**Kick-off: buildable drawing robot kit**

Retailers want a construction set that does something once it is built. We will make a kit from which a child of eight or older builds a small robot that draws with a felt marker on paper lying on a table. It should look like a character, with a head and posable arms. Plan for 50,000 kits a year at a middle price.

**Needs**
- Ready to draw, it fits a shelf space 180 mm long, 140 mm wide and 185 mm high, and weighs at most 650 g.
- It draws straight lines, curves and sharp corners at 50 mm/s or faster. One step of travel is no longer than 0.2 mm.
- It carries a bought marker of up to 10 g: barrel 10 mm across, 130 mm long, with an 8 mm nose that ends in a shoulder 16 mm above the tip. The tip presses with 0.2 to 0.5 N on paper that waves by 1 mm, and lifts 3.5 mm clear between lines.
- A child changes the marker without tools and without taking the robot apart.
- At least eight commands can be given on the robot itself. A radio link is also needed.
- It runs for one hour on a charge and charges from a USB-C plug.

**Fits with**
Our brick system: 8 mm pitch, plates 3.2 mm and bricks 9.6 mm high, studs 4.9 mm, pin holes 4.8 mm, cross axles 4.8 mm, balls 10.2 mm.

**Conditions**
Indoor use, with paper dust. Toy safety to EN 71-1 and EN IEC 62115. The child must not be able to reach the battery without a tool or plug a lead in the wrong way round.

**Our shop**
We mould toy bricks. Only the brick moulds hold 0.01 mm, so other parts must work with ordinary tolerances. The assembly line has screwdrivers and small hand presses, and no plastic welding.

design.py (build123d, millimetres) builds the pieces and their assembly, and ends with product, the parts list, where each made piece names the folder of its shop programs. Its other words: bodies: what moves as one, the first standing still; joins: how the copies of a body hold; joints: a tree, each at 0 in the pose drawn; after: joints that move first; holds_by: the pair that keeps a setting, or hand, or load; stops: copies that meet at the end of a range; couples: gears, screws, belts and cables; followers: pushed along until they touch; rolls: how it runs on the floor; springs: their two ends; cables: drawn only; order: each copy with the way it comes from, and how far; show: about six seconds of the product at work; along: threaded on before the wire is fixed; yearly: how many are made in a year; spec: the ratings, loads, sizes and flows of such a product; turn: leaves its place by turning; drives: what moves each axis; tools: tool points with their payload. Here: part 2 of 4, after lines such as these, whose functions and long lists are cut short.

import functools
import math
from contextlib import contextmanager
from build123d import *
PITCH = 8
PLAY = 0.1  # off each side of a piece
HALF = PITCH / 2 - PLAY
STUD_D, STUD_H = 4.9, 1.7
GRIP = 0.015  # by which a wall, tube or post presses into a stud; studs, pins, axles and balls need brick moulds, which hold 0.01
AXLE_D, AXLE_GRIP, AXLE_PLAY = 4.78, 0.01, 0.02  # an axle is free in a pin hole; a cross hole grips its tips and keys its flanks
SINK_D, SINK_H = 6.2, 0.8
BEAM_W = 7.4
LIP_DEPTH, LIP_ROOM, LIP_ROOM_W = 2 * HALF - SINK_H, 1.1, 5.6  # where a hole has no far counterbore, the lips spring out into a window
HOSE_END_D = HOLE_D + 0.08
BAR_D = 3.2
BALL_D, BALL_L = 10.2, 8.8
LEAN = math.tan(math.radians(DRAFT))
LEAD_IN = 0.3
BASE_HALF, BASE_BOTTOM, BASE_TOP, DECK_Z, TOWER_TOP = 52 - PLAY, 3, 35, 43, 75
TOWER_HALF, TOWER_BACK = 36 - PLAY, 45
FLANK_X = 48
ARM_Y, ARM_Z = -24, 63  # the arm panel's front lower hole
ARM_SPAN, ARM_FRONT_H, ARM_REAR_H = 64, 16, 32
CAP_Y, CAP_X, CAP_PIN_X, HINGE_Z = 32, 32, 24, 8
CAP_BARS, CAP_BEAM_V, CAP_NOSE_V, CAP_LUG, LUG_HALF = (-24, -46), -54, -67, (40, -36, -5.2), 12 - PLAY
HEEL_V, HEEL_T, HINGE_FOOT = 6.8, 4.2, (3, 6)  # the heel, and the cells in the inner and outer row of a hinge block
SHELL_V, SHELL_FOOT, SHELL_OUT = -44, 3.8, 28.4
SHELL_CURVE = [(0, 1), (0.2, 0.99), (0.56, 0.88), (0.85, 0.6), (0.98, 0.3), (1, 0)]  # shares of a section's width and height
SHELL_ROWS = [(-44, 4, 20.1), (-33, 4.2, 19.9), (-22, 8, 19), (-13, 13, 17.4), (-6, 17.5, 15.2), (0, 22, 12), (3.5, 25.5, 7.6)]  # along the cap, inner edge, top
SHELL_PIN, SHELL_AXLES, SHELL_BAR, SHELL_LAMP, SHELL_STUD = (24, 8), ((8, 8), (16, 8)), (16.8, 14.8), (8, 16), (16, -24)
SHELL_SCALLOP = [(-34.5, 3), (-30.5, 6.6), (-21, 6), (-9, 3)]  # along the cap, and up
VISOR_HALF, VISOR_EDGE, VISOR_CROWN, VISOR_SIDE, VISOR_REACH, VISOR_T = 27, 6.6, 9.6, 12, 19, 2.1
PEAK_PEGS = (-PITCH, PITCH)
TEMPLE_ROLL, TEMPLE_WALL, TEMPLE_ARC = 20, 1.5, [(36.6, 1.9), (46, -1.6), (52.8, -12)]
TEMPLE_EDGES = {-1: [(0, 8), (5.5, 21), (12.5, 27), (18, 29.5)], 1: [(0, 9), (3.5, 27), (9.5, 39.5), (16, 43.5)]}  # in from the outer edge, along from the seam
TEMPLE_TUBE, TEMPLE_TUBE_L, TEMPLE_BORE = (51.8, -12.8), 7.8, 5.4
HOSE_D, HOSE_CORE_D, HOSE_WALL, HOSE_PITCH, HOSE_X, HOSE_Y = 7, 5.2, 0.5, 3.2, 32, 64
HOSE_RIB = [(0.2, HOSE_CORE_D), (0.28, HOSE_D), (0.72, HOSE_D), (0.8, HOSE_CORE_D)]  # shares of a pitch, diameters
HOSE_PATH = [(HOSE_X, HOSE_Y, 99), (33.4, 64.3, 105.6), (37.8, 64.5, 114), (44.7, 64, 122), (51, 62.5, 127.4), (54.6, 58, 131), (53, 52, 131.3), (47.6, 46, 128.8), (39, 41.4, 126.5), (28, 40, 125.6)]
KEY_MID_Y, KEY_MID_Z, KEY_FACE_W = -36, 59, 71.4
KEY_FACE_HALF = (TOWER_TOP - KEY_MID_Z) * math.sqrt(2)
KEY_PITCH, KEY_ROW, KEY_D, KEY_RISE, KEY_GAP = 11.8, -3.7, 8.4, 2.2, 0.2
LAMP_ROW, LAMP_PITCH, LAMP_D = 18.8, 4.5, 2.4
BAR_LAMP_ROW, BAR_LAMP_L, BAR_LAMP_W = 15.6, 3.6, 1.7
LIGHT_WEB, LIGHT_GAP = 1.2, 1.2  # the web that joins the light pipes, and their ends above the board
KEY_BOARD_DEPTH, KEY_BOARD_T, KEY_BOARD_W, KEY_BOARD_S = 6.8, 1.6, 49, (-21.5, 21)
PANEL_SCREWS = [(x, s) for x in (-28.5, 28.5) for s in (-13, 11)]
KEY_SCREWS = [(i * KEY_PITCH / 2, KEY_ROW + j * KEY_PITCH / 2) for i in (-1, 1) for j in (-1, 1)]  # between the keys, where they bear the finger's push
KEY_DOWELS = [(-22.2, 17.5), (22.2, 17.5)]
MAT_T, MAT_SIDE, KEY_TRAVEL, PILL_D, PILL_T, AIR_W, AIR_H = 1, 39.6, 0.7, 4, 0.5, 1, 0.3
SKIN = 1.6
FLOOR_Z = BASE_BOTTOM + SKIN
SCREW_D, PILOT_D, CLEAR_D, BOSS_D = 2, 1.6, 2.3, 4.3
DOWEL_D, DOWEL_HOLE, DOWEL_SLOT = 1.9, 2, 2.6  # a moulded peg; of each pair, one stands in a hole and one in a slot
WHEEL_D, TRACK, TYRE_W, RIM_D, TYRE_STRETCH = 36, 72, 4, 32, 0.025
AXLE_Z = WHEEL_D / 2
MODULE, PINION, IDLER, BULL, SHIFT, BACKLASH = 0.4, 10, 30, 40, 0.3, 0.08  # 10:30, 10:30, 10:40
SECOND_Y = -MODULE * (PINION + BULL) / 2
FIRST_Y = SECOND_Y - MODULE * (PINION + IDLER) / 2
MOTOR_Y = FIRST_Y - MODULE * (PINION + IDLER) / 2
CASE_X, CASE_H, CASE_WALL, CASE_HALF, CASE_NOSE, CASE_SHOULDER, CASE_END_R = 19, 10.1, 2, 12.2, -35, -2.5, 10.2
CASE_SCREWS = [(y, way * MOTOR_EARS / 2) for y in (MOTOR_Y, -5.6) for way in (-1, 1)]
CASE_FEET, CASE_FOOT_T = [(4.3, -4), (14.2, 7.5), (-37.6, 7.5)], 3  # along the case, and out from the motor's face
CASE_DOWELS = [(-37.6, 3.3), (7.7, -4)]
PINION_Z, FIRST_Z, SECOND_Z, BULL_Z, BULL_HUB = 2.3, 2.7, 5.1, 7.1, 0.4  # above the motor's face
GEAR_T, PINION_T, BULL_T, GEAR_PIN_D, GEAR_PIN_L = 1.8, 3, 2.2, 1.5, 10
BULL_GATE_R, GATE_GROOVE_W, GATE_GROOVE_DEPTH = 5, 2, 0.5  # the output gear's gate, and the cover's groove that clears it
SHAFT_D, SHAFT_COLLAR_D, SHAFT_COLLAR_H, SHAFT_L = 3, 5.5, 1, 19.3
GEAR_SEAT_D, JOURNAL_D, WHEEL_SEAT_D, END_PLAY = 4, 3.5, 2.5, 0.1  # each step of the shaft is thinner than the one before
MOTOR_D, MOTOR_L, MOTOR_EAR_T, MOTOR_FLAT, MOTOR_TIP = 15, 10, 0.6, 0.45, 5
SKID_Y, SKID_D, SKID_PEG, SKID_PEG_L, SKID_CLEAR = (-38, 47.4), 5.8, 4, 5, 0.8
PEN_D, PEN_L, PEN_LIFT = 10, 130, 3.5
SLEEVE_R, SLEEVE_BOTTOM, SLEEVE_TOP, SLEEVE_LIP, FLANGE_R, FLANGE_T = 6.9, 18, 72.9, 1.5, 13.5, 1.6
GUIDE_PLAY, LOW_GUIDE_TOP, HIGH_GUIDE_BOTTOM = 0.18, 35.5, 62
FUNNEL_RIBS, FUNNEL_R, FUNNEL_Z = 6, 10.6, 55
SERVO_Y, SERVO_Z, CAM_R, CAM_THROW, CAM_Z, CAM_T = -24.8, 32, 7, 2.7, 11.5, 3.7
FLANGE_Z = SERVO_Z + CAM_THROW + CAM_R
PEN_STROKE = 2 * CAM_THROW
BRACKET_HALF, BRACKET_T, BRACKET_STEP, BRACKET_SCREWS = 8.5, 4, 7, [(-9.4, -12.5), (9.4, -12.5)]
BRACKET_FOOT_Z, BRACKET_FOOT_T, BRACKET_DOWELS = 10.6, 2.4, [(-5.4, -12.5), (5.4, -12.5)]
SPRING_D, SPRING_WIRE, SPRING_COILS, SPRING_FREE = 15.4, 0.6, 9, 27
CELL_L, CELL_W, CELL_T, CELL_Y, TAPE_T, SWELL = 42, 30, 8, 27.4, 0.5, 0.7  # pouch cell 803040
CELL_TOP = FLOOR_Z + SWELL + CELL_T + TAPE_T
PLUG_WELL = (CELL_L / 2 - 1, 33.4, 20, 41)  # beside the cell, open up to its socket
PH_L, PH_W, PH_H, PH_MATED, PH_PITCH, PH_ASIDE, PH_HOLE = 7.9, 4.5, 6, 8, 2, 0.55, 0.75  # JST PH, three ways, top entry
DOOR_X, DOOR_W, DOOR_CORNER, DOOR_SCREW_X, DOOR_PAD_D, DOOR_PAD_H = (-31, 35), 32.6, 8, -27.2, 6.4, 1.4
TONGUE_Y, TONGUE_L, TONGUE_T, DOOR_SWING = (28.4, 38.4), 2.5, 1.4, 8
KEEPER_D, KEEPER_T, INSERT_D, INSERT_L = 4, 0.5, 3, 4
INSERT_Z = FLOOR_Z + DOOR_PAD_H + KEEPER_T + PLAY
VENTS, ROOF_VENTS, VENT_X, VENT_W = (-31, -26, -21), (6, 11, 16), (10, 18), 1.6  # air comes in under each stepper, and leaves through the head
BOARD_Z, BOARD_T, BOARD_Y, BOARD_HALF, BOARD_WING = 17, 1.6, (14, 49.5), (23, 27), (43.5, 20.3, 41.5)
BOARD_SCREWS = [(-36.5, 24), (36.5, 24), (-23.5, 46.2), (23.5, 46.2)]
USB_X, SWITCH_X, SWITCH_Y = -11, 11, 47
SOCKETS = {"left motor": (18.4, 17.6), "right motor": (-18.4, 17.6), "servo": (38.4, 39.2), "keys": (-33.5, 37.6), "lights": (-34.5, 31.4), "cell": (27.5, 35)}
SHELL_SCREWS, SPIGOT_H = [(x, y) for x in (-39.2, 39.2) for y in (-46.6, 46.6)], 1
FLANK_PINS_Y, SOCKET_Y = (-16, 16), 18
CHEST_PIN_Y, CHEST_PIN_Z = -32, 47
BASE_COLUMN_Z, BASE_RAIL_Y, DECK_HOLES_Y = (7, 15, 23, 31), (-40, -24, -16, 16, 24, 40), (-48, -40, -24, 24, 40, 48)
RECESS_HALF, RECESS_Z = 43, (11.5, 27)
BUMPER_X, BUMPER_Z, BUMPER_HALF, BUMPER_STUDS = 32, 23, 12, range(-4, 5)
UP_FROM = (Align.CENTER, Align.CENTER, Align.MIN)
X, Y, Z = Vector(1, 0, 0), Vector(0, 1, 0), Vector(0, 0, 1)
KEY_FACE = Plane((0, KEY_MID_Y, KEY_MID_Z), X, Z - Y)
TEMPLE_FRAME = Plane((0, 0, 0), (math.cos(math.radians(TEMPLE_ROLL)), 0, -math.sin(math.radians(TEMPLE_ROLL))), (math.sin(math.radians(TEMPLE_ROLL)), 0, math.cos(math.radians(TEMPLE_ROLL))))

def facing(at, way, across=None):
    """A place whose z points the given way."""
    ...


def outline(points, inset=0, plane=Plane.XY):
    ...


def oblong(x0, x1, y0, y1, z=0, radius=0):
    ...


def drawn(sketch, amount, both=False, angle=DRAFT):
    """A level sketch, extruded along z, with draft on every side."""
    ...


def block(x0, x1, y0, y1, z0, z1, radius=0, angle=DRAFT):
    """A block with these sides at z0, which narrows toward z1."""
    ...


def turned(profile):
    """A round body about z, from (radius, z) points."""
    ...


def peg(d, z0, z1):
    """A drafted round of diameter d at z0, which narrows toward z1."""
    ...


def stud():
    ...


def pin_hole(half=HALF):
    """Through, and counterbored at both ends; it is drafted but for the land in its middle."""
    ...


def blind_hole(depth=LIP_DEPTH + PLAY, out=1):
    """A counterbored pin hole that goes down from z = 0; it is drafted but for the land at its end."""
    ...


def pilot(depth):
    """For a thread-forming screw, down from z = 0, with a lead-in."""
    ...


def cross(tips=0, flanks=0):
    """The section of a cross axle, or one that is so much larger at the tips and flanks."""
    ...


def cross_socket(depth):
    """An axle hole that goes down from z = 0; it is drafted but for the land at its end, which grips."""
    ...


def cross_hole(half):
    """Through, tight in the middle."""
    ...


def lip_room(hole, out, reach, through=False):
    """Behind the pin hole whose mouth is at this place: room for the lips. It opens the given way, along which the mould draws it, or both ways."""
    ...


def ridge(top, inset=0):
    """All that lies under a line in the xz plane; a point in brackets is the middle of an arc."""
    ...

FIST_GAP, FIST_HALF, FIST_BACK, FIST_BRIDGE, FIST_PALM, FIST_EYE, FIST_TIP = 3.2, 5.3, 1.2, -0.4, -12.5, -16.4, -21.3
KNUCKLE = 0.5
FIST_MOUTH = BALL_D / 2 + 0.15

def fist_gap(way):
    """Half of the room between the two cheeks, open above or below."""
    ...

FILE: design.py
def make_fist():
    """The ball's middle is at the origin; the fingers point to -x, and the thumb lies on +z."""
    seat = math.sqrt((BALL_D / 2) ** 2 - FIST_GAP**2) - 0.04
    both_sides = lambda points: points + [(x, -y) for x, y in points[::-1]]
    wrist = [(FIST_BACK, 6.9), (FIST_BACK - 0.7, 7.6), (-6, 7.9)]
    with BuildPart() as part:
        for k, tip in enumerate((FIST_TIP + 0.8, FIST_TIP, FIST_TIP, FIST_TIP + 0.8)):
            middle = Plane.XZ.offset(6 - 4 * k)
            add(drawn(oblong(tip - KNUCKLE, tip + 2.4, middle.origin.Y - 1.7, middle.origin.Y + 1.7, radius=1.1), 2.2, both=True))  # the knuckle's cap
            with BuildPart(mode=Mode.PRIVATE) as finger:
                with BuildSketch(middle) as plan:
                    Polygon((FIST_PALM, -FIST_HALF), (FIST_PALM, FIST_HALF), (tip, FIST_HALF), (tip, -FIST_HALF), (-15, -FIST_HALF - 0.5), align=None)
                    fillet([corner for corner in plan.vertices() if corner.X < FIST_PALM - 0.1], 4.2)
                extrude(amount=2, both=True)
                chamfer([e for e in finger.edges() if abs(abs(e.center().Y - middle.origin.Y) - 2) < 0.01 and e.center().X < FIST_PALM - 0.1], 0.6)
            add(finger.part)
        add(drawn(outline(both_sides([*wrist, (FIST_PALM - 0.5, 7.7)])), 0.1 - FIST_HALF))  # the back of the hand
        add(drawn(outline(both_sides([*wrist, (-8.2, 6.6), (-10.4, 2.6), (FIST_PALM - 0.5, 2.4)])), FIST_HALF - 0.1))  # the ball of the thumb
        thumb = drawn(outline(both_sides([(-6.5, 3.9), (-10.4, 2.3), (-14, 2.3), (-15, 1)]), plane=Plane.XY.offset(FIST_HALF - 0.7)), 1.8, angle=10)
        add(thumb & ridge([(-16, FIST_HALF + 1), (-11.5, FIST_HALF + 1), (-6, FIST_HALF - 0.4)]))  # it runs out into its ball
        add([fist_gap(1), fist_gap(-1), block(FIST_BRIDGE - 1, 2 * FIST_BACK, -FIST_MOUTH, FIST_MOUTH, -FIST_GAP, FIST_GAP, angle=0)], mode=Mode.SUBTRACT)
        for way in (1, -1):  # the ball sits in the rims of two eyes
            add(turned([(0, 0), (seat, 0), (seat, way * (FIST_GAP + 0.1)), (seat + 0.5, way * (FIST_HALF + 0.1)), (0, way * (FIST_HALF + 0.1))]), mode=Mode.SUBTRACT)
        with Locations(facing((FIST_EYE, 0, 0), Y)):
            add(fist_hole(), mode=Mode.SUBTRACT)
    return part.part


def fist_hole():
    with BuildPart() as hole:
        add(cross_hole(PITCH + 0.5))
        for way in (1, -1):
            add(peg(BAR_D + 0.3, way * (PITCH + 0.5), 0))
    return hole.part


# The cap, in its own frame: x across, y along it from the hinge, z up


def make_cap_frame():
    """Its left half is built, and mirrored."""
    r, (lug_x, lug_v, lug_z) = BEAM_W / 2, CAP_LUG
    with BuildSketch() as plan:
        add([oblong(x - HALF, x + HALF, CAP_BEAM_V - HALF, 0) for x in (-CAP_X, CAP_X)])
        add([oblong(-CAP_X, CAP_X, v - HALF, v + HALF) for v in CAP_BARS])
        add([oblong(x - SINK_H, x + SINK_H, -3.4, 1) for x in (CAP_X - HALF, HALF - CAP_X)], mode=Mode.SUBTRACT)  # room for the hinge pins' collars
    with BuildPart() as part:
        add(drawn(plan.sketch, r, both=True))
        split(bisect_by=Plane.YZ)
        with Locations(facing((CAP_X + 0.4, 0, 0), X)):
            Cylinder(r - 0.02, 2 * HALF - SINK_H - 0.1)
        add(drawn(oblong(CAP_X - 2.2, CAP_X + 3, 2, HEEL_V), HEEL_T - 0.05, both=True))  # the heel that ends the opening
        with Locations(facing((CAP_X, CAP_BEAM_V - HALF + 0.2, 0), -Y)):
            Cylinder(r - 0.2, CAP_BEAM_V - HALF - CAP_NOSE_V + 0.2, align=UP_FROM)
        with BuildSketch(Plane.XZ.offset(-lug_v)):  # the lug that the temples are pinned to
            with Locations((lug_x, lug_z)):
                Circle(r + 0.1)
            Polygon((CAP_X + 2.6, -r + 0.1), (lug_x - 2.4, lug_z - 2.6), (lug_x, lug_z + r), (CAP_X + 2.6, -0.4), align=None)
        extrude(amount=LUG_HALF, both=True)
        bar, lugs = facing((CAP_PIN_X, CAP_BARS[1] - HALF, 0), -Y), [facing((lug_x, lug_v + way * LUG_HALF, lug_z), Y * way) for way in (1, -1)]
        add([place * blind_hole() for place in (bar, *lugs, facing((CAP_X + HALF, 0, 0), X))] + [facing((CAP_X, CAP_NOSE_V, 0), -Y) * blind_hole(PITCH), Pos(*SHELL_STUD) * pin_hole(r)], mode=Mode.SUBTRACT)
        add([lip_room(bar, Z, HALF, through=True), *[lip_room(mouth, -Z, PITCH / 2) for mouth in lugs]], mode=Mode.SUBTRACT)
        coring = [(CAP_X - 2.4, CAP_X + 2.4, v0, v1) for v0, v1 in ((-57, -42), (-40.6, -22), (-20.6, -4.4))]
        coring += [(20.4, 28.2, CAP_BARS[0] - 2.4, CAP_BARS[0] + 2.4), *[(-1, half, v - 2.4, v + 2.4) for v, half in zip(CAP_BARS, (11.6, 19.6))]]
        add([block(*span, -r - 0.1, r - 1.4) for span in coring] + [block(lug_x - 2.2, lug_x + 2.2, lug_v - 2.5, lug_v + 2.5, lug_z - PITCH / 2, lug_z + 2)], mode=Mode.SUBTRACT)
        mirror(about=Plane.YZ)
    return part.part


def shell_section(v, inner, top, wall=0, hand=1, z0=SHELL_FOOT):
    """A quarter round across the cap at v, or one that lies a wall inside it."""
    x0, x1, z1 = inner + wall, SHELL_OUT - wall, top - wall
    lean = 2 * LEAN * (z1 - z0)
    points = [Vector(hand * (x0 + lean + (x1 - x0 - lean) * a), v, z0 + (z1 - z0) * b) for a, b in SHELL_CURVE]
    corner = Vector(hand * x0, v, z0)
    return Face(Wire([Edge.make_spline(points), Edge.make_line(points[-1], corner), Edge.make_line(corner, points[0])]))


NOSE_POCKETS = [[(10.4, 11.4), (15.4, 11.4), (14.2, 14.2), (14.8, 17.6), (11.6, 18.4), (12, 15)], [(11.3, 5), (12.7, 5), (12.7, 10.4), (11.3, 10.4)], [(17.6, 11.4), (19.8, 9.8), (21.4, 11.4), (23.4, 12.2), (22.6, 13.8), (19.4, 16), (19.2, 13.6)]]


def make_shell_nose():
    """The cap shell's first slice; it lies along y with its middle in the origin's plane, and serves both sides."""
    with BuildPart() as part:
        loft([shell_section(v, *SHELL_ROWS[0][1:], e, z0=SHELL_FOOT + e) for v, e in ((-HALF, 0.07), (0, 0), (HALF, 0.07))], ruled=True)
        with Locations(*[facing((x, 0, z), Y) for x, z in (SHELL_PIN, SHELL_LAMP)]):
            add(pin_hole(), mode=Mode.SUBTRACT)
        with Locations(*[facing((x, 0, z), Y) for x, z in SHELL_AXLES]):
            add(cross_hole(HALF), mode=Mode.SUBTRACT)
        for way in (1, -1):
            with Locations(facing((SHELL_BAR[0], 0, SHELL_BAR[1]), Y * way)):
                add(peg(BAR_D - 2 * GRIP, HALF, 0), mode=Mode.SUBTRACT)
            for pocket in NOSE_POCKETS:
                extrude(outline(pocket, plane=Plane.XZ.offset(way * HALF)), amount=-way * 2.6, mode=Mode.SUBTRACT)
    return part.part


def shell_tail(hand):
    front = SHELL_V + PLAY
    rows = [(front, *SHELL_ROWS[0][1:]), *SHELL_ROWS[1:]]
    x, v = hand * SHELL_STUD[0], SHELL_STUD[1]
    with BuildPart() as room:
        loft([shell_section(*row, 1.4, hand, SHELL_FOOT - 0.5) for row in rows[:-1]])
        add(block(-CAP_X, CAP_X, front + HALF, rows[-2][0] - 0.2, 0, 30), mode=Mode.INTERSECT)
        with Locations((x, v, 0)):
            add(peg(BEAM_W + 0.3, 22, SHELL_FOOT), mode=Mode.SUBTRACT)
        add(block(*sorted((hand * (SHELL_PIN[0] - BEAM_W / 2), hand * CAP_X)), front, front + LIP_DEPTH + 0.2, 22, 0), mode=Mode.SUBTRACT)  # round the pin
    with BuildPart() as part:
        loft([shell_section(*row, hand=hand) for row in rows])
        add(block(-CAP_X, CAP_X, 2 * front, rows[-1][0] - PLAY, 0, 30), mode=Mode.INTERSECT)
        with Locations((hand * 8.4, -38.5, 0)):  # an eye on the crest
            add(peg(6.6, 18.9, 20.6))
            add(peg(4.4, 20.6, 19.8), mode=Mode.SUBTRACT)
        add(room.part, mode=Mode.SUBTRACT)
        with Locations((x, v, 0)):
            add(peg(STUD_D - 2 * GRIP, SHELL_FOOT, 14.4), mode=Mode.SUBTRACT)
        add([*tail_holes(hand), lip_room(facing((hand * SHELL_PIN[0], front, SHELL_PIN[1]), -Y), -Z, PITCH), tail_scallop(hand)], mode=Mode.SUBTRACT)
    return part.part


def tail_scallop(hand):
    """The long notch in the shell's outer edge."""
    return extrude(outline(SHELL_SCALLOP, plane=Plane.YZ.offset(hand * CAP_X)), amount=-hand * 7)


def tail_holes(hand):
    places = [facing((hand * x, SHELL_V + PLAY, z), -Y) for x, z in (SHELL_PIN, *SHELL_AXLES, SHELL_BAR)]
    depth = HALF + 0.5
    tools = [blind_hole(), *[cross_socket(depth)] * 2, peg(BAR_D + 0.3, 1, -depth)]
    return [tool.moved(place) for tool, place in zip(tools, places)]


def make_left_shell():
    return shell_tail(1)


def make_right_shell():
    return shell_tail(-1)


def make_peak():
    """It stands on the xy plane, which lies against the cap's front beam; y is up."""
    with BuildPart() as part:
        sections = []
        for z, thick in ((0, VISOR_T), (VISOR_REACH, VISOR_T - 0.8)):
            lift = (VISOR_T - thick) / 2
            with BuildSketch(Plane.XY.offset(z), mode=Mode.PRIVATE) as section:
                with BuildLine():
                    w = VISOR_HALF - lift
                    ThreePointArc((-w, VISOR_EDGE - lift), (0, VISOR_CROWN - lift), (w, VISOR_EDGE - lift))
                    ThreePointArc((-w, VISOR_EDGE - lift - thick), (0, VISOR_CROWN - lift - thick), (w, VISOR_EDGE - lift - thick))
                    for x in (-w, w):
                        Line((x, VISOR_EDGE - lift), (x, VISOR_EDGE - lift - thick))
                make_face()
            sections.append(section.sketch.moved(Pos(0, 0, z - section.sketch.center().Z)).faces()[0])
        loft(sections, ruled=True)
        add(ridge([(-VISOR_HALF - 1, VISOR_SIDE), [(0, VISOR_REACH - 0.2)], (VISOR_HALF + 1, VISOR_SIDE)]), mode=Mode.INTERSECT)
        for x in PEAK_PEGS:
            with BuildSketch():
                with Locations((x, 0)):
                    Circle(3.3)
                    Rectangle(6.6, VISOR_CROWN - 1.2, align=(Align.CENTER, Align.MIN))
            extrude(amount=1.6)
            add(Pos(x, 0) * drawn(cross(0.04, AXLE_PLAY), 0.2 - 2 * HALF))
    return part.part


def in_temple(x, z):
    """A point of the cap's section, in the frame of a temple panel, whose z runs along its tube."""
    point = TEMPLE_FRAME.to_local_coords(Vector(x, 0, z))
    return point.X, point.Z


def temple_arch(hand, inset):
    """All that lies under a temple panel's face, or a wall deeper."""
    points = [Vector(hand * u, 0, w) for u, w in (in_temple(*p) for p in TEMPLE_ARC)]
    arc = Edge.make_three_point_arc(*points)
    with BuildPart() as part:
        with Locations(facing(arc.arc_center, Y)):
            Cylinder(arc.radius - inset, 120)
    return part.part


TEMPLE_EYE, TEMPLE_MOUTH, TEMPLE_EYE_V = in_temple(CAP_LUG[0], CAP_LUG[2]), in_temple(*TEMPLE_TUBE), LUG_HALF + PLAY + PITCH / 2


def temple(hand, way):
    """way: -1 runs forward from the seam at y = 0, 1 runs back, each to a round end."""
    (u0, _), _, (u1, w1) = (in_temple(*p) for p in TEMPLE_ARC)
    at = lambda u, v, w=0: Vector(hand * u, way * v, w)
    edge = [at(u1 - inward, v) for inward, v in TEMPLE_EDGES[way]]
    eye, mouth, r = at(TEMPLE_EYE[0], TEMPLE_EYE_V, TEMPLE_EYE[1]), at(TEMPLE_MOUTH[0], PITCH / 2, TEMPLE_MOUTH[1]), BEAM_W / 2 + PLAY
    with BuildPart() as under:  # the eye for the pin, and the backing of the scoop
        with BuildSketch(Plane.XZ.offset(-eye.Y)):
            with Locations((eye.X, eye.Z)):
                Circle(r)
                Polygon((-r, 0), (r, 0), (r + 0.2, 12), (-r - 0.2, 12), align=None)
        extrude(amount=PITCH, both=True)
        add(block(-80, 80, eye.Y - HALF - 0.05, eye.Y + HALF + 0.05, eye.Z + 12, eye.Z - PITCH), mode=Mode.INTERSECT)
        add(Pos(mouth) * peg(2 * r + 0.18, 9, 0))
        add(temple_arch(hand, TEMPLE_WALL / 2), mode=Mode.INTERSECT)
        add(block(*sorted((hand * (u0 + 0.1), hand * (u1 + 5))), -40, 40, -20, 40, angle=0), mode=Mode.INTERSECT)
    with BuildPart() as part:
        with BuildSketch(Plane.XY.offset(w1 - 3)):
            with BuildLine():
                Spline(*edge)
                Polyline(edge[-1], (hand * u0, edge[-1].Y), at(u0, PLAY), at(u1, PLAY), edge[0])
            make_face()
        extrude(amount=30, dir=Z)
        add(temple_arch(hand, 0), mode=Mode.INTERSECT)
        add(temple_arch(hand, TEMPLE_WALL), mode=Mode.SUBTRACT)
        add([under.part, Pos(mouth) * peg(2 * r, 0, -TEMPLE_TUBE_L)])
        with Locations(facing(eye, Y)):
            add(pin_hole(), mode=Mode.SUBTRACT)
        with Locations(mouth):
            add([peg(TEMPLE_BORE, 12, -TEMPLE_TUBE_L - 0.1), block(*sorted((-hand * 0.2, hand * 6)), -4.4, 4.4, 12, 0)], mode=Mode.SUBTRACT)  # the scoop that leads to the tube
    return part.part


def make_left_front_temple():
    return temple(1, -1)


def make_left_rear_temple():
    return temple(1, 1)


def make_right_front_temple():
    return temple(-1, -1)


def make_right_rear_temple():
    return temple(-1, 1)


def hose(hand):
    """Corrugated tube, as it lies between the back frame and the head, with its plain ends."""
    path = Edge.make_spline([Vector(hand * x, y, z) for x, y, z in HOSE_PATH], tangents=[Z, -X * hand])
    count, rings, across = round(path.length / HOSE_PITCH), [], Y
    stations = [(path @ 0 - Z * 6, Z, HOSE_END_D), (path @ 0, Z, HOSE_END_D)]
    for k in range(count):
        stations += [(path @ ((k + f) / count), path % ((k + f) / count), d) for f, d in HOSE_RIB]
    stations += [(path @ 1, -X * hand, HOSE_END_D), (path @ 1 - X * hand * 7.6, -X * hand, HOSE_END_D)]
    for middle, way, d in stations:
        across = (across - way * across.dot(way)).normalized()
        rings.append([Wire.make_circle(size / 2, Plane(middle, across, way)) for size in (d, d - 2 * HOSE_WALL)])
    outside, inside = zip(*rings)
    with BuildPart() as part:
        add(Solid(Shell.make_loft([*outside, *inside[::-1], outside[0]], ruled=True)))
    return part.part


def make_left_hose():
    return hose(1)


def make_right_hose():
    return hose(-1)


# The motor unit. Its shells are drawn where they stand


def base_holes():
    """The places of the pin holes in the lower shell; each one's z points outward."""
    places = []
    for s in (1, -1):
        side = [(y, z) for y in (-48, 48) for z in BASE_COLUMN_Z] + [(y, BASE_COLUMN_Z[-1]) for y in BASE_RAIL_Y] + [(y, BASE_COLUMN_Z[0]) for y in (-32, 32)]
        places += [facing((s * BASE_HALF, y, z), X * s) for y, z in side]
        places += [facing((x, s * BASE_HALF, z), Y * s) for x in (-BUMPER_X, BUMPER_X) for z in BASE_COLUMN_Z[s > 0:]]
    return places


def base_windows(end):
    """Room for the lips behind the corner columns' holes; it opens through the front or back wall."""
    return [lip_room(facing((s * BASE_HALF, end * 48, z), X * s), Y * end, PITCH / 2 + 1) for s in (1, -1) for z in BASE_COLUMN_Z]


def base_recess(side):
    """The sunk panel in a side wall."""
    return Plane((0, 0, 0), Y * side, X * side) * block(-RECESS_HALF, RECESS_HALF, *RECESS_Z, BASE_HALF + 1, BASE_HALF - 0.65)


def base_ports():
    """Openings in the back wall for a USB-C plug (12.35 x 6.5 over its moulding) and for the switch's lever."""
    top = BOARD_Z + BOARD_T
    return [block(x - w / 2, x + w / 2, -z - h / 2, -z + h / 2, BASE_HALF + 1, BASE_HALF - 2.3, radius=1).moved(Rot(-90, 0, 0)) for x, z, w, h in ((USB_X, top + 1.6, 13, 7.2), (SWITCH_X, top + 2.2, 5.4, 2.8))]


def sleeve_radius(z):
    """The pen sleeve is drafted both ways from its flange."""
    return SLEEVE_R - LEAN * max(FLANGE_Z - z, z - FLANGE_Z - FLANGE_T, 0)


def drive_place(side):
    """A wheel drive: its z runs out along the axle from the motor's face, its x back."""
    return facing((side * CASE_X, 0, AXLE_Z), X * side)


CASE_FOOT_PLACES, CASE_DOWEL_PLACES = ([(s * (CASE_X + out), y) for s in (1, -1) for y, out in places] for places in (CASE_FEET, CASE_DOWELS))
SKID_TOP, SHELL_SCREW_Z = BASE_BOTTOM + SKID_PEG_L, BASE_TOP - SPIGOT_H - SKIN
SLEEVE_STOP_Z = SLEEVE_BOTTOM - PEN_STROKE - 0.3


def boss(x, y, top, depth=5.4, foot=FLOOR_Z):
    """A screw boss that stands up from a floor, with a pilot hole of the given depth in its top."""
    with BuildPart() as part:
        with Locations((x, y, 0)):
            add(peg(BOSS_D + 2 * LEAN * (top - foot), foot - 0.1, top))
            with Locations((0, 0, top)):
                add(pilot(depth), mode=Mode.SUBTRACT)
    return part.part

@functools.cache
def dowel(length):
    """A locating peg with a lead-in, from z = 0 up."""
    r = DOWEL_D / 2
    return turned([(0, -0.1), (r, -0.1), (r, length - 2 * LEAD_IN), (r - LEAD_IN, length), (0, length)])


def dowel_holes(places, length):
    """A slot along x at the first place, and a round hole at the second."""
    with BuildPart() as holes:
        with BuildSketch(Plane(places[0])):
            SlotOverall(DOWEL_SLOT, DOWEL_HOLE)
        with BuildSketch(Plane(places[1])):
            Circle(DOWEL_HOLE / 2)
        extrude(amount=length / 2, both=True)
    return holes.part.solids()


def door_plan(grow, z):
    """One corner is cut off, clear of the wheel."""
    (x0, x1), y0, y1 = DOOR_X, CELL_Y - DOOR_W / 2, CELL_Y + DOOR_W / 2
    with BuildSketch(Plane.XY.offset(z)) as sketch:
        Polygon((x0, y0), (x1 - DOOR_CORNER, y0), (x1, y0 + DOOR_CORNER), (x1, y1), (x0, y1), align=None)
        fillet(sketch.vertices(), 1.4)
        if grow:
            offset(amount=grow)
    return sketch.sketch


def plug_well():
    return block(*PLUG_WELL, FLOOR_Z - 0.1, CELL_TOP, radius=1)


def make_lower_shell():
    h, inner, post, corner, foot = BASE_HALF, BASE_HALF - 2, BASE_HALF - LIP_DEPTH, BASE_HALF - PITCH - 1.8, FLOOR_Z - 0.1
    bore, case_seat, (well_x0, well_x1, well_y0, well_y1) = sleeve_radius(LOW_GUIDE_TOP) + GUIDE_PLAY, AXLE_Z - CASE_FOOT_T / 2, PLUG_WELL
    span = lambda a, b, s: sorted((s * a, s * b))
    bay = lambda long, wide, z0, z1, radius: block(-long / 2, long / 2, CELL_Y - wide / 2, CELL_Y + wide / 2, z0, z1, radius)
    posts = [(post, h + 1, 36, h + 1, BASE_TOP + 1), (post, h + 1, 12, 28, BASE_TOP + 1), (post + 0.2, h + 1, 27, 37, 11), (BUMPER_X - 4, post + 1, post, h + 1, BASE_TOP + 1)]  # the pin holes go through them
    posts += [(BUMPER_X + 3.2, h + 1, corner + 0.8, h + 1, BASE_TOP + 1)]  # for the screw wells
    with BuildPart() as room:
        add(block(-inner, inner, -inner, inner, BASE_TOP, FLOOR_Z, radius=1))
        fillet(room.faces().sort_by(Axis.Z)[0].edges(), 0.6)
        add([block(*span(x0, x1, sx), *span(y0, y1, sy), foot, top) for x0, x1, y0, y1, top in posts for sx in (1, -1) for sy in (1, -1)], mode=Mode.SUBTRACT)
        add([bay(CELL_L + 4, CELL_W + 4, foot, CELL_TOP + 1.4, 1.5), drawn(door_plan(1.4, foot), 1.5)], mode=Mode.SUBTRACT)  # over the cell and its door
        add(block(well_x0, well_x1 + 1.6, well_y0 - 1.4, well_y1 + 1.4, foot, CELL_TOP - 0.2, radius=2), mode=Mode.SUBTRACT)
    with BuildPart() as part:
        add(block(-h, h, -h, h, BASE_TOP, BASE_BOTTOM, radius=1.5))
        fillet(part.faces().sort_by(Axis.Z)[0].edges(), 0.6)
        add(room.part, mode=Mode.SUBTRACT)
        for places, top, length in ((CASE_DOWEL_PLACES, case_seat, CASE_FOOT_T), (BRACKET_DOWELS, BRACKET_FOOT_Z, BRACKET_FOOT_T)):
            with Locations(*places):
                add([peg(BOSS_D + 2 * LEAN * (top - foot), foot, top), Pos(0, 0, top) * dowel(length)])
        add([boss(x, y, case_seat, 9) for x, y in CASE_FOOT_PLACES] + [boss(x, y, BRACKET_FOOT_Z, 6.1) for x, y in BRACKET_SCREWS] + [boss(x, y, BOARD_Z, 9) for x, y in BOARD_SCREWS])
        rib = block(1 - BRACKET_HALF, BRACKET_HALF - 1, SERVO_Y + SERVO_EAR_T + 0.4, SERVO_Y + SERVO_EAR_T + 1.8, foot, BRACKET_FOOT_Z)  # under the servo's bracket
        seats = [Pos(DOOR_SCREW_X, CELL_Y) * peg(d, FLOOR_Z + 1, top) for d, top in ((DOOR_PAD_D + 3.2, INSERT_Z + 1), (2 * INSERT_D + 0.2, INSERT_Z + INSERT_L + 2))]
        seats += [Pos(0, y) * skid_peg(1.6, foot, SKID_TOP + 1.4) for y in SKID_Y]
        ties = [block(x - 0.8, x + 0.8, y + 1.5, inner + 0.2, foot, BOARD_Z - 0.5) for x, y in BOARD_SCREWS[2:]]  # from the rear bosses to the wall, and to the cell's bay
        ties += [block(*span(CELL_L / 2, abs(x) + 0.8, x / abs(x)), y - 4.7, y - 1.2, foot, CELL_TOP + 1.3) for x, y in BOARD_SCREWS[2:]]
        add([rib, *ties, *seats, peg(2 * bore + 3.2, foot, LOW_GUIDE_TOP)])
        guide = turned([(0, LOW_GUIDE_TOP), (bore + LEAD_IN, LOW_GUIDE_TOP), (bore, LOW_GUIDE_TOP - LEAD_IN), (bore - (LOW_GUIDE_TOP - SLEEVE_STOP_Z) * LEAN, SLEEVE_STOP_Z), (5.2, SLEEVE_STOP_Z), (5.2, SLEEVE_STOP_Z - SKIN), (bore - 0.1, SLEEVE_STOP_Z - SKIN), (bore, BASE_BOTTOM), (0, BASE_BOTTOM)])  # for the pen, with its ledge
        notch = block(-2.6, 2.6, -bore - 2.5, 0, LOW_GUIDE_TOP, SERVO_Z - 2.6)  # for the head of the cam's screw
        slots = [block(*span(TRACK / 2 - 3.6, TRACK / 2 + 3.6, s), -13.4, 13.4, BASE_BOTTOM, FLOOR_Z + 0.01, radius=1) for s in (1, -1)]  # for the wheels
        coring = [block(*span(post + 1.6, inner - 0.1, sx), *span(y0, y1, sy), BASE_BOTTOM, BASE_COLUMN_Z[-1] - 4) for y0, y1 in ((13.4, 26.6), (37.4, 43.6)) for sx in (1, -1) for sy in (1, -1)]
        coring += [block(*span(BUMPER_X - 2.4, BUMPER_X + 2.8, s), post + 1.6, inner - 0.1, BASE_BOTTOM, BASE_COLUMN_Z[1] - 4) for s in (1, -1)]
        vents = [block(*span(*VENT_X, s), y - VENT_W / 2, y + VENT_W / 2, BASE_BOTTOM, FLOOR_Z + 0.01, radius=0.6) for s in (1, -1) for y in VENTS]
        sockets = [Pos(0, y) * tool for y in SKID_Y for tool in (skid_peg(PLAY, BASE_BOTTOM, SKID_TOP), peg(CLEAR_D + PLAY, SKID_TOP + 2, SKID_TOP - 1))]
        add([guide, notch, *slots, *vents, *coring, *sockets, *[Pos(x, y) * shell_screw_well() for x, y in SHELL_SCREWS]], mode=Mode.SUBTRACT)
        catch = block(well_x1 - 1, DOOR_X[1] + TONGUE_L + 0.5, TONGUE_Y[0] - 0.3, TONGUE_Y[1] + 0.3, CELL_TOP, FLOOR_Z)  # the door's tongue lies on the floor here
        add([drawn(door_plan(0.15, BASE_BOTTOM), SKIN), bay(CELL_L + 1, CELL_W + 1.2, foot, CELL_TOP, 0.6), plug_well(), catch], mode=Mode.SUBTRACT)
        with Locations((DOOR_SCREW_X, CELL_Y)):
            add([peg(DOOR_PAD_D + 0.5, foot, FLOOR_Z + DOOR_PAD_H), peg(KEEPER_D + 0.6, foot, INSERT_Z)], mode=Mode.SUBTRACT)
            Cylinder(INSERT_D / 2 - 0.02, INSERT_Z + INSERT_L + 0.6, align=UP_FROM, mode=Mode.SUBTRACT)
        dents = [lip_room(place, Z, HALF) for place in base_holes() if place.position.Z < PITCH and min(abs(place.position.X), abs(place.position.Y)) < 40]  # in the floor, behind the lowest holes
        add([place * blind_hole() for place in base_holes()] + [*dents, *base_windows(1), *base_windows(-1), base_recess(1), base_recess(-1), *base_ports()], mode=Mode.SUBTRACT)
    return part.part


def deck_holes():
    """Pin holes in the upper shell's walls, z outward."""
    z, places = (BASE_TOP + DECK_Z) / 2, []
    for s in (1, -1):
        places += [facing((s * BASE_HALF, y, z), X * s) for y in DECK_HOLES_Y]
        places += [facing((s * 24, BASE_HALF, z), Y)]
        places += [facing((s * TOWER_HALF, ARM_Y + ARM_SPAN, ARM_Z + k * PITCH), X * s) for k in (0, 1)]
        places += [facing((s * TOWER_HALF, CHEST_PIN_Y, CHEST_PIN_Z), X * s)]
    return places


def deck_dents():
    """Room for the lips, where a hole ends close to the roof or to the deck."""
    return [lip_room(place, -Z, PITCH / 2 + 0.5) for place in deck_holes() if place.position.Z < DECK_Z or place.position.Z > TOWER_TOP - PITCH]


def chest_post_shaft(s):
    """The room over the post of a chest pin, which widens upward and is let into the side wall."""
    return block(*sorted((s * (TOWER_HALF - LIP_DEPTH - 0.8), s * (TOWER_HALF - SKIN + 0.3))), CHEST_PIN_Y - 4.2, CHEST_PIN_Y + 4.6, 80, CHEST_PIN_Z + 3.6)


def on_face(x0, x1, s0, s1, d0, d1):
    """A block in the key face's frame: s up the slope, d into it."""
    return KEY_FACE * Solid.make_box(x1 - x0, s1 - s0, d1 - d0, Plane((x0, s0, -d1)))


def tower_room():
    with BuildPart() as room:
        add(block(SKIN - BASE_HALF, BASE_HALF - SKIN, SKIN - BASE_HALF, BASE_HALF - SKIN, BASE_TOP, DECK_Z - SKIN, radius=0.5))
        add(block(SKIN - TOWER_HALF, TOWER_HALF - SKIN, SKIN + 0.1 - BASE_HALF, TOWER_BACK - SKIN, DECK_Z - SKIN - 0.1, TOWER_TOP - SKIN))
    return room.part


def key_ledge(x, s):
    """The outline, seen from above, of a ledge that the key panel is screwed to."""
    y = KEY_FACE.from_local_coords((0, s, -KEY_BOARD_DEPTH - SKIN / 2)).Y
    return (*sorted((x - math.copysign(3.2, x), math.copysign(TOWER_HALF - 1, x))), y - 3.6, y + 3.6)


def key_ledge_shaft(x, s, depth):
    """The room over a ledge, which widens upward and is let into the side wall."""
    _, _, y0, y1 = key_ledge(x, s)
    inner, outer = abs(x) - 3.7, TOWER_HALF - SKIN + (0.1 if s > 0 else 0.4)
    return block(*sorted((math.copysign(inner, x), math.copysign(outer, x))), y0 - 0.5, y1 + 0.5, 80, 30) & on_face(-40, 40, -60, 60, -45, depth)


def key_screw_slot(x, s):
    """Upright, so that it draws with the mould, and long enough for a screw that stands square to the face."""
    y = sum(key_ledge(x, s)[2:]) / 2
    z = KEY_FACE.from_local_coords((0, s, -KEY_BOARD_DEPTH - SKIN / 2)).Z
    return block(x - CLEAR_D / 2, x + CLEAR_D / 2, y - 1.65, y + 1.65, z - 3, z + 3, radius=0.9)


TOWER_STUDS = [(s * i, -1) for s in (1, -1) for i in (2, 3, 4)] + [(s * i, j) for s in (1, -1) for i in (3, 4) for j in range(6)] + [(i, 4) for i in range(-2, 3)]
SOCKET_W, SOCKET_T = 10, 5


def make_upper_shell():
    h, t, post, top = BASE_HALF, TOWER_HALF, BASE_HALF - LIP_DEPTH, TOWER_TOP - SKIN
    bore, eye, back, throat = sleeve_radius(HIGH_GUIDE_BOTTOM) + GUIDE_PLAY, PEN_D / 2 + 2 * PLAY, KEY_BOARD_DEPTH, SPRING_D / 2 + 2 * PLAY
    span = lambda a, b, s: sorted((s * a, s * b))
    posts = [(post, h, y0, y1, DECK_Z, BASE_TOP - 0.1) for y0, y1 in ((-h, -36.2), (-27.8, -20.2), (20.2, 27.8), (36.2, h))]  # the pin holes go through them
    posts += [(20.2, 27.8, post, h, DECK_Z, BASE_TOP - 0.1), (t - LIP_DEPTH, t, 36.1, TOWER_BACK, TOWER_TOP, ARM_Z - 3.8), (t - LIP_DEPTH, t, CHEST_PIN_Y - 3.4, CHEST_PIN_Y + 3.8, CHEST_PIN_Z + 3.6, CHEST_PIN_Z - 3.4)]
    flank_pins = [(s * FLANK_X, y) for s in (1, -1) for y in FLANK_PINS_Y]
    with BuildPart() as rib:  # of the funnel that brings the sleeve and its spring under the guide as the shells close
        add(turned([(throat - 0.1, top + 0.1), (throat, HIGH_GUIDE_BOTTOM - 3), (FUNNEL_R, FUNNEL_Z), (FUNNEL_R + 1, FUNNEL_Z), (FUNNEL_R + 1.3, top + 0.1)]))
        add(block(0, 2 * FUNNEL_R, -0.7, 0.7, top + 0.1, FUNNEL_Z), mode=Mode.INTERSECT)
    with BuildPart() as room:
        add(tower_room())
        add([block(*span(x0, x1, s), *rest) for x0, x1, *rest in posts for s in (1, -1)], mode=Mode.SUBTRACT)
        add([Pos(x, y) * peg(BEAM_W + 1.6, DECK_Z, BASE_TOP - 0.1) for x, y in flank_pins] + [peg(2 * bore + 3.2, TOWER_TOP, HIGH_GUIDE_BOTTOM)], mode=Mode.SUBTRACT)
        add([(block(*key_ledge(x, s), 30, 80, angle=0) & on_face(-40, 40, -40, 40, back, back + SKIN)) - key_screw_slot(x, s) for x, s in PANEL_SCREWS], mode=Mode.SUBTRACT)
        with PolarLocations(0, FUNNEL_RIBS):
            add(rib.part, mode=Mode.SUBTRACT)
    with BuildPart() as part:
        add(block(-h, h, -h, h, BASE_TOP, DECK_Z, radius=1.5))
        add(block(-t, t, 0.2 - h, TOWER_BACK, DECK_Z - SKIN, TOWER_TOP))
        add(on_face(-t - PLAY, t + PLAY, -KEY_FACE_HALF - PLAY, 40, -45, SKIN), mode=Mode.SUBTRACT)  # the key panel's seat
        add([room.part, *[key_ledge_shaft(x, s, back) for x, s in PANEL_SCREWS], chest_post_shaft(1), chest_post_shaft(-1)], mode=Mode.SUBTRACT)
        guide = turned([(0, HIGH_GUIDE_BOTTOM), (bore + LEAD_IN, HIGH_GUIDE_BOTTOM), (bore, HIGH_GUIDE_BOTTOM + LEAD_IN), (bore - 12 * LEAN, top), (eye, top), (eye, TOWER_TOP - 0.5), (eye + 0.5, TOWER_TOP), (0, TOWER_TOP)])  # guides the sleeve, and steadies the marker
        vents = [block(*span(*VENT_X, s), y - VENT_W / 2, y + VENT_W / 2, TOWER_TOP, top - 0.1, radius=0.6) for s in (1, -1) for y in ROOF_VENTS]
        add([guide, *vents, block(-SOCKET_W / 2, SOCKET_W / 2, SOCKET_Y - SOCKET_T / 2, SOCKET_Y + SOCKET_T / 2, TOWER_TOP, top - 0.1)], mode=Mode.SUBTRACT)
        add([place * blind_hole() for place in deck_holes()] + deck_dents() + [Pos(x, y, DECK_Z - HALF) * pin_hole() for x, y in flank_pins], mode=Mode.SUBTRACT)
        with Locations(*[facing((x, y, BASE_TOP - SPIGOT_H), -Z) for x, y in SHELL_SCREWS]):
            add(peg(BOSS_D + 0.15, BASE_TOP - SPIGOT_H - DECK_Z + 1, 0))
            add(pilot(7), mode=Mode.SUBTRACT)
        with Locations(*[(i * PITCH, j * PITCH, TOWER_TOP) for i, j in TOWER_STUDS]):
            add(stud())
    return part.part


def shell_screw_well():
    """A well from below for the screw and its driver, and a seat that locates the upper shell's boss."""
    seat, floor = BOSS_D / 2 + PLAY, BASE_TOP - SPIGOT_H
    return turned([(0, BASE_BOTTOM), (2.7, BASE_BOTTOM), (2.35, SHELL_SCREW_Z), (CLEAR_D / 2, SHELL_SCREW_Z), (CLEAR_D / 2, floor), (seat, floor), (seat + LEAD_IN, BASE_TOP), (0, BASE_TOP)])


def make_cell_door():
    """Its inner face lies on z = 0. A tongue hooks over the floor at one end, and a captive screw holds the other."""
    end = DOOR_X[1]
    with BuildPart() as part:
        add(drawn(door_plan(0, 0), -SKIN))
        extrude(outline([(end + PLAY, 0), (end - 0.5, -SKIN - PLAY), (end + 1, -SKIN - PLAY)], plane=Plane.XZ.offset(-CELL_Y)), amount=DOOR_W, both=True, mode=Mode.SUBTRACT)  # room to swing
        add(block(end - 3, end + TONGUE_L, *TONGUE_Y, 0, TONGUE_T, radius=0.8))
        with Locations((DOOR_SCREW_X, CELL_Y)):
            add(peg(DOOR_PAD_D, 0, DOOR_PAD_H))  # a pad, so that the screw's head lies sunk
            add([peg(CLEAR_D, 2, -1), peg(4.4, -SKIN, 0)], mode=Mode.SUBTRACT)
        with Locations((DOOR_X[0], CELL_Y + PITCH, -SKIN)):  # for a fingernail
            Box(2, 8, 1.2, mode=Mode.SUBTRACT)
    return part.part


def skid_peg(grow, z0, z1):
    """Square, so that the skid doesn't turn with its screw."""
    half = SKID_PEG / 2 + grow
    return block(-half, half, -half, half, z0, z1, radius=1 + grow)


def skid(high):
    with BuildPart() as part:
        add(peg(SKID_D, 0, -high))
        fillet(part.edges().sort_by(Axis.Z)[0], 1.9)
        add(skid_peg(0, 0, SKID_PEG_L))
        with Locations((0, 0, SKID_PEG_L)):
            add(pilot(5.4), mode=Mode.SUBTRACT)
    return part.part


def make_rear_skid():
    return skid(BASE_BOTTOM)


def make_front_skid():
    return skid(BASE_BOTTOM - SKID_CLEAR)


# Keys, in the frame of the key face

KEYS = [(i * KEY_PITCH, KEY_ROW + j * KEY_PITCH, i, j) for i in (-1, 0, 1) for j in (-1, 0, 1)]
LAMPS = [((k - 3.5) * LAMP_PITCH, LAMP_ROW) for k in range(8)]
BAR_LAMPS = [((k - 1.5) * 2 * LAMP_PITCH, BAR_LAMP_ROW) for k in range(4)]
MAT_TOP, GUIDE_BACK, PILL_Z = MAT_T - KEY_BOARD_DEPTH, -SKIN - LIGHT_WEB, KEY_TRAVEL - KEY_BOARD_DEPTH


def key_outline(i, j, grow, z):
    """Round at the corners, a pointer on each side, a rounded square in the middle."""
    r = KEY_D / 2 + grow
    with BuildSketch(Plane.XY.offset(z)) as sketch:
        with Locations(Location((i * KEY_PITCH, KEY_ROW + j * KEY_PITCH), math.degrees(math.atan2(j, i)))):
            if i and j:
                Circle(r)
            elif i or j:
                Polygon((-r + 0.3, -r), (0.3 * r, -r), (1.2 * r, 0), (0.3 * r, r), (-r + 0.3, r), align=None)
            else:
                Rectangle(2 * r, 2 * r)
        if not (i and j):
            fillet(sketch.vertices(), 2 + grow)
    return sketch.sketch


def lamp_outlines(grow, z):
    with BuildSketch(Plane.XY.offset(z)) as sketch:
        with Locations(*LAMPS):
            Circle(LAMP_D / 2 + grow)
        with Locations(*BAR_LAMPS):
            SlotOverall(BAR_LAMP_L + 2 * grow, BAR_LAMP_W + 2 * grow)
    return sketch.sketch


def make_key_panel():
    w, s, m = KEY_FACE_W / 2, KEY_FACE_HALF, MAT_SIDE / 2
    with BuildPart() as part:
        add(block(-w, w, -s, s + 0.7, -SKIN, 0))
        chamfer(part.faces().sort_by(Axis.Z)[-1].edges().sort_by(Axis.Y)[-1], 0.7)
        fillet(part.faces().sort_by(Axis.Z)[-1].edges().filter_by(Axis.Y), 0.5)
        rim = m - 0.4
        add(block(-rim, rim, KEY_ROW - rim + 2, KEY_ROW + rim - 2.4, -SKIN, MAT_TOP))  # a rib along each side holds the mat down
        add(block(1.1 - rim, rim - 1.1, KEY_ROW - rim - 1, KEY_ROW + rim + 1, MAT_TOP, -SKIN), mode=Mode.SUBTRACT)
        add([block(*sorted((side * (TOWER_HALF - SKIN - 1.4), side * (TOWER_HALF - SKIN - 0.05))), 0, 6, 0.1 - SKIN, -2 * SKIN) for side in (1, -1)])  # they centre it between the tower's walls
        with Locations(*[facing((x, y, -KEY_BOARD_DEPTH), -Z) for x, y in PANEL_SCREWS + KEY_SCREWS]):
            add(peg(BOSS_D + PLAY, SKIN - KEY_BOARD_DEPTH - 0.1, 0))
            add(pilot(5), mode=Mode.SUBTRACT)
        with Locations(*[facing((x, y, -KEY_BOARD_DEPTH), -Z) for x, y in KEY_DOWELS]):
            add([peg(DOWEL_D + 1.2, SKIN - KEY_BOARD_DEPTH - 0.1, 0), dowel(KEY_BOARD_T + 2 * LEAD_IN)])
        extrude([key_outline(i, j, KEY_GAP, 0.1).face() for _, _, i, j in KEYS], amount=-SKIN - 0.1, mode=Mode.SUBTRACT)
        extrude(lamp_outlines(0.1, 0.1), amount=-SKIN - 0.1, mode=Mode.SUBTRACT)
    return part.part


def make_key_mat():
    """Each key stands on a thin skirt, and carries a carbon pill that bridges a comb on the board. Grooves let the air out of the domes."""
    m, board, neck = MAT_SIDE / 2, -KEY_BOARD_DEPTH, MAT_TOP + 1.2
    keys = []
    for _, _, i, j in KEYS:
        with BuildPart() as key:
            add(drawn(key_outline(i, j, 0, neck), KEY_RISE - neck))
            fillet(key.faces().sort_by(Axis.Z)[-1].edges(), 0.8)
        keys.append(key.part)
    with BuildPart() as part:
        add(block(-m, m, KEY_ROW - 17.6, KEY_ROW + 17.5, board, MAT_TOP, radius=1.5))
        with Locations(*[key[:2] for key in KEYS]):
            add(turned([(0, MAT_TOP - 0.1), (5.3, MAT_TOP - 0.1), (3.8, neck + 0.1), (0, neck + 0.1)]))
        add(keys)
        with Locations(*[key[:2] for key in KEYS]):
            add(turned([(0, board), (4.5, board), (4.45, MAT_TOP - 0.1), (3.05, neck), (PILL_D / 2 + 0.05, neck), (PILL_D / 2, PILL_Z + PILL_T), (0, PILL_Z + PILL_T)]), mode=Mode.SUBTRACT)
        with Locations((0, KEY_ROW, board)), GridLocations(0, KEY_PITCH, 1, 3):
            Box(MAT_SIDE, AIR_W, 2 * AIR_H, mode=Mode.SUBTRACT)
        with Locations(*KEY_SCREWS):  # the panel's bosses pass through, and locate it
            Cylinder(BOSS_D / 2 + PLAY, 2 * KEY_BOARD_DEPTH, mode=Mode.SUBTRACT)
    return part.part


def make_key_pill():
    with BuildPart() as part:
        Cylinder(PILL_D / 2, PILL_T, align=UP_FROM)
    return part.part


def make_light_guide():
    """Each lamp has its own pipe, which keeps its light out of the windows beside it."""
    w, s0, s1 = 4.4 * LAMP_PITCH, BAR_LAMP_ROW - 1.6, LAMP_ROW + 1.8
    with BuildPart() as part:
        add(block(-w, w, s0, s1, GUIDE_BACK, -SKIN, radius=0.8))
        extrude(lamp_outlines(0, -SKIN), amount=SKIN + 0.1)
        add([drawn(pipe, LIGHT_GAP - KEY_BOARD_DEPTH - GUIDE_BACK) for pipe in lamp_outlines(0, GUIDE_BACK).faces()])
        for side in (1, -1):  # feet, on the board
            add(block(*sorted((side * (w - 1.6), side * (w - 0.1))), s0 + 1, s1 - 1, GUIDE_BACK + 0.1, -KEY_BOARD_DEPTH))
        with Locations((0, BAR_LAMP_ROW)):  # a third keeps the web from bowing onto the lamps
            add(peg(BAR_LAMP_W, GUIDE_BACK + 0.1, -KEY_BOARD_DEPTH))
    return part.part


KEY_BOARD_OUTLINE = [(-KEY_BOARD_W / 2, KEY_BOARD_S[0]), (KEY_BOARD_W / 2, KEY_BOARD_S[0]), (KEY_BOARD_W / 2, KEY_BOARD_S[1]), (-KEY_BOARD_W / 2, KEY_BOARD_S[1])]
BOARD_SIDE = [(BOARD_HALF[0], BOARD_Y[0]), (BOARD_HALF[0], BOARD_WING[1]), BOARD_WING[:2], (BOARD_WING[0], BOARD_WING[2]), (BOARD_HALF[1], BOARD_WING[2]), (BOARD_HALF[1], BOARD_Y[1])]
BOARD_OUTLINE = BOARD_SIDE + [(-x, y) for x, y in BOARD_SIDE[::-1]]
BOARD_CORNER, BOARD_HOLE, BOARD_DOWEL_HOLE = 1, 2.2, 2.1
PH_PINS = [(k * PH_PITCH, 0) for k in (-1, 0, 1)]


def bare_board(points, thick, holes):
    with BuildPart() as part:
        with BuildSketch() as plan:
            Polygon(*points, align=None)
            fillet(plan.vertices(), BOARD_CORNER)
            for x, y, d in holes:
                with Locations((x, y)):
                    Circle(d / 2, mode=Mode.SUBTRACT)
        extrude(amount=thick)
    return part.part


def make_key_board():
    return bare_board(KEY_BOARD_OUTLINE, KEY_BOARD_T, [(x, y, BOARD_HOLE) for x, y in KEY_SCREWS] + [(x, y, BOARD_DOWEL_HOLE) for x, y in KEY_DOWELS])


def make_main_board():
    switch = [(SWITCH_X + x, SWITCH_Y, 0.9) for x, _ in SLIDE_SWITCH_PINS] + [(SWITCH_X + x, SWITCH_Y, 1.5) for x in SLIDE_SWITCH_PEGS]
    cell = [(SOCKETS["cell"][0] + x, SOCKETS["cell"][1], PH_HOLE) for x, _ in PH_PINS]
    return bare_board(BOARD_OUTLINE, BOARD_T, [*[(x, y, BOARD_HOLE) for x, y in BOARD_SCREWS], *switch, *cell])


# A wheel drive, in its own frame


def gear_outline(teeth, shift, z):
    """Involute teeth at 20 degrees, one of them on +x."""
    pitch_r, angle = MODULE * teeth / 2, math.radians(20)
    base, tip, root = pitch_r * math.cos(angle), pitch_r + MODULE * (1 + shift) - 0.04, pitch_r - MODULE * (1.25 - shift)
    involute = lambda a: math.tan(a) - a
    half = lambda r: (MODULE * (math.pi / 2 + 2 * shift * math.tan(angle)) - BACKLASH / 2) / (2 * pitch_r) + involute(angle) - involute(math.acos(min(base / r, 1)))
    point = lambda r, a: Vector(r * math.cos(a), r * math.sin(a), z)
    low, edges = max(base, root), []
    for k in range(teeth):
        middle = 2 * math.pi * k / teeth
        for side in (-1, 1):
            edges.append(Edge.make_three_point_arc(*[point(r, middle + side * half(r)) for r in (low, (low + tip) / 2, tip)]))
            if low > root:
                edges.append(Edge.make_line(point(root, middle + side * half(low)), point(low, middle + side * half(low))))
        edges.append(Edge.make_line(point(tip, middle - half(tip)), point(tip, middle + half(tip))))
        edges.append(Edge.make_line(point(root, middle + half(low)), point(root, middle + 2 * math.pi / teeth - half(low))))
    return Face(Wire(edges))


def make_motor_pinion():
    """Its bore has a flat, like the motor's shaft."""
    with BuildPart() as part:
        extrude(gear_outline(PINION, SHIFT, 0), amount=MOTOR_TIP - PINION_Z, dir=Z)
        with BuildSketch():
            Circle(GEAR_PIN_D / 2 - 0.01)
            split(bisect_by=Plane.YZ.offset(MOTOR_FLAT), keep=Keep.BOTTOM)
        extrude(amount=PINION_T, mode=Mode.SUBTRACT)
    return part.part


def make_compound_gear():
    with BuildPart() as part:
        extrude(gear_outline(IDLER, -SHIFT, 0), amount=GEAR_T, dir=Z)
        extrude(gear_outline(PINION, SHIFT, GEAR_T), amount=PINION_T, dir=Z)
        Cylinder(GEAR_PIN_D / 2 + 0.04, 3 * PITCH, mode=Mode.SUBTRACT)
    return part.part


def make_output_gear():
    """It is pressed home against the shaft's collar."""
    hub, r = CASE_H - END_PLAY - BULL_Z, GEAR_SEAT_D / 2 - 0.015
    with BuildPart() as part:
        extrude(gear_outline(BULL, -SHIFT, BULL_HUB), amount=BULL_T, dir=Z)
        Cylinder(3.2, hub, align=UP_FROM)
        add(turned([(0, 0), (r + LEAD_IN, 0), (r, LEAD_IN), (r, hub), (0, hub)]), mode=Mode.SUBTRACT)
    return part.part


def case_outline(inset, z):
    with BuildSketch(Plane.XY.offset(z)) as sketch:
        add(oblong(CASE_NOSE + inset, CASE_SHOULDER - inset, inset - CASE_HALF, CASE_HALF - inset, radius=3 - inset))
        Circle(CASE_END_R - inset)
    return sketch.sketch


def case_foot_holes(length=CASE_FOOT_T + 1):
    screws = [peg(CLEAR_D, length / 2, -length / 2).moved(facing((x, 0, z), Y)) for x, z in CASE_FEET]
    return screws + dowel_holes([facing((x, 0, z), Y) for x, z in CASE_DOWELS], length)


BEARING_TOP = BULL_Z - SHAFT_COLLAR_H - END_PLAY


def make_gear_case():
    r = GEAR_PIN_D / 2
    with BuildPart() as part:
        add(drawn(case_outline(0, CASE_H), -CASE_H))
        add(drawn(case_outline(1.4, CASE_H), CASE_WALL - CASE_H), mode=Mode.SUBTRACT)
        with Locations(*CASE_SCREWS):
            add(peg(BOSS_D - 0.1, CASE_WALL - 0.1, CASE_H))
            with Locations((0, 0, CASE_H)):
                add(pilot(4.6), mode=Mode.SUBTRACT)
        with Locations(*[facing((x, y, 0), -Z) for x, y in CASE_SCREWS[:2]]):  # the motor's ears
            add(pilot(5.6), mode=Mode.SUBTRACT)
        add(peg(5.8, CASE_WALL - 0.1, BEARING_TOP))  # the shaft's inner bearing
        with Locations((FIRST_Y, 0)):
            add(peg(3.6, CASE_WALL - 0.1, FIRST_Z - 0.15))
        add(block(SECOND_Y + 1.1, -2.2, -1.2, 1.2, CASE_WALL - 0.1, SECOND_Z - 0.15))  # bears the second gear
        with Locations((FIRST_Y, 0, 0.95), (SECOND_Y, 0, 0.95)):
            Cylinder(r, 3, align=UP_FROM, mode=Mode.SUBTRACT)
        with Locations((MOTOR_Y, 0)):  # the motor's pilot; the pinion passes through
            Cylinder(2.75, 2 * CASE_WALL + 0.1, mode=Mode.SUBTRACT)
        (inboard, rear, front), half, bore = CASE_FEET, CASE_FOOT_T / 2 + 0.035, SHAFT_D / 2 + 0.05
        add(block(inboard[0] - 2.4, CASE_DOWELS[1][0] + 2.2, -half, half, 0, inboard[1] - 2.6))  # one foot inboard, which the wheel's load presses down
        add(block(CASE_END_R - 1, rear[0] + 2.6, -half, half, CASE_H, rear[1] - 2.6))  # and one at each end, which holds it down
        add(block(front[0] - 2.6, CASE_NOSE + 1, -half, half, CASE_H, CASE_DOWELS[0][1] - 2.4))
        bearing = turned([(0, -0.1), (bore + BEARING_TOP * LEAN, -0.1), (bore, BEARING_TOP - LEAD_IN), (bore + LEAD_IN, BEARING_TOP), (0, BEARING_TOP)])
        add([*case_foot_holes(), bearing], mode=Mode.SUBTRACT)
    return part.part

def make_gear_cover():
    with BuildPart() as part:
        add(drawn(case_outline(0, 0), CASE_WALL))
        with Locations((FIRST_Y, 0)):
            add(peg(3.6, 0.1, FIRST_Z + GEAR_T + PINION_T + 0.15 - CASE_H))
        with Locations((MOTOR_Y, 0)):  # keeps the pinion on its shaft
            add(peg(3, 0.1, MOTOR_TIP + 0.5 - CASE_H))
        for x0, x1, y0, y1 in ((CASE_NOSE + 1.5, CASE_NOSE + 2.7, -6, 6), (-22.5, -10.5, CASE_HALF - 2.7, CASE_HALF - 1.5), (-22.5, -10.5, 1.5 - CASE_HALF, 2.7 - CASE_HALF)):  # spigots
            add(block(x0, x1, y0, y1, 0.1, -1.2))
        with Locations((FIRST_Y, 0, 1), (SECOND_Y, 0, 1)):
            Cylinder(GEAR_PIN_D / 2 + 0.02, 4, align=(Align.CENTER, Align.CENTER, Align.MAX), mode=Mode.SUBTRACT)
        bore = JOURNAL_D / 2 + 0.05
        add(turned([(0, 0), (bore + LEAD_IN, 0), (bore, LEAD_IN), (bore, CASE_WALL), (0, CASE_WALL)]), mode=Mode.SUBTRACT)
        with BuildSketch():
            Circle(BULL_GATE_R + GATE_GROOVE_W / 2)
            Circle(BULL_GATE_R - GATE_GROOVE_W / 2, mode=Mode.SUBTRACT)
        extrude(amount=GATE_GROOVE_DEPTH, mode=Mode.SUBTRACT)
        with Locations(*CASE_SCREWS):
            Cylinder(CLEAR_D / 2, 3 * CASE_WALL, mode=Mode.SUBTRACT)
    return part.part


WHEEL_Z, WHEEL_HUB = TRACK / 2 - CASE_X, 4.6
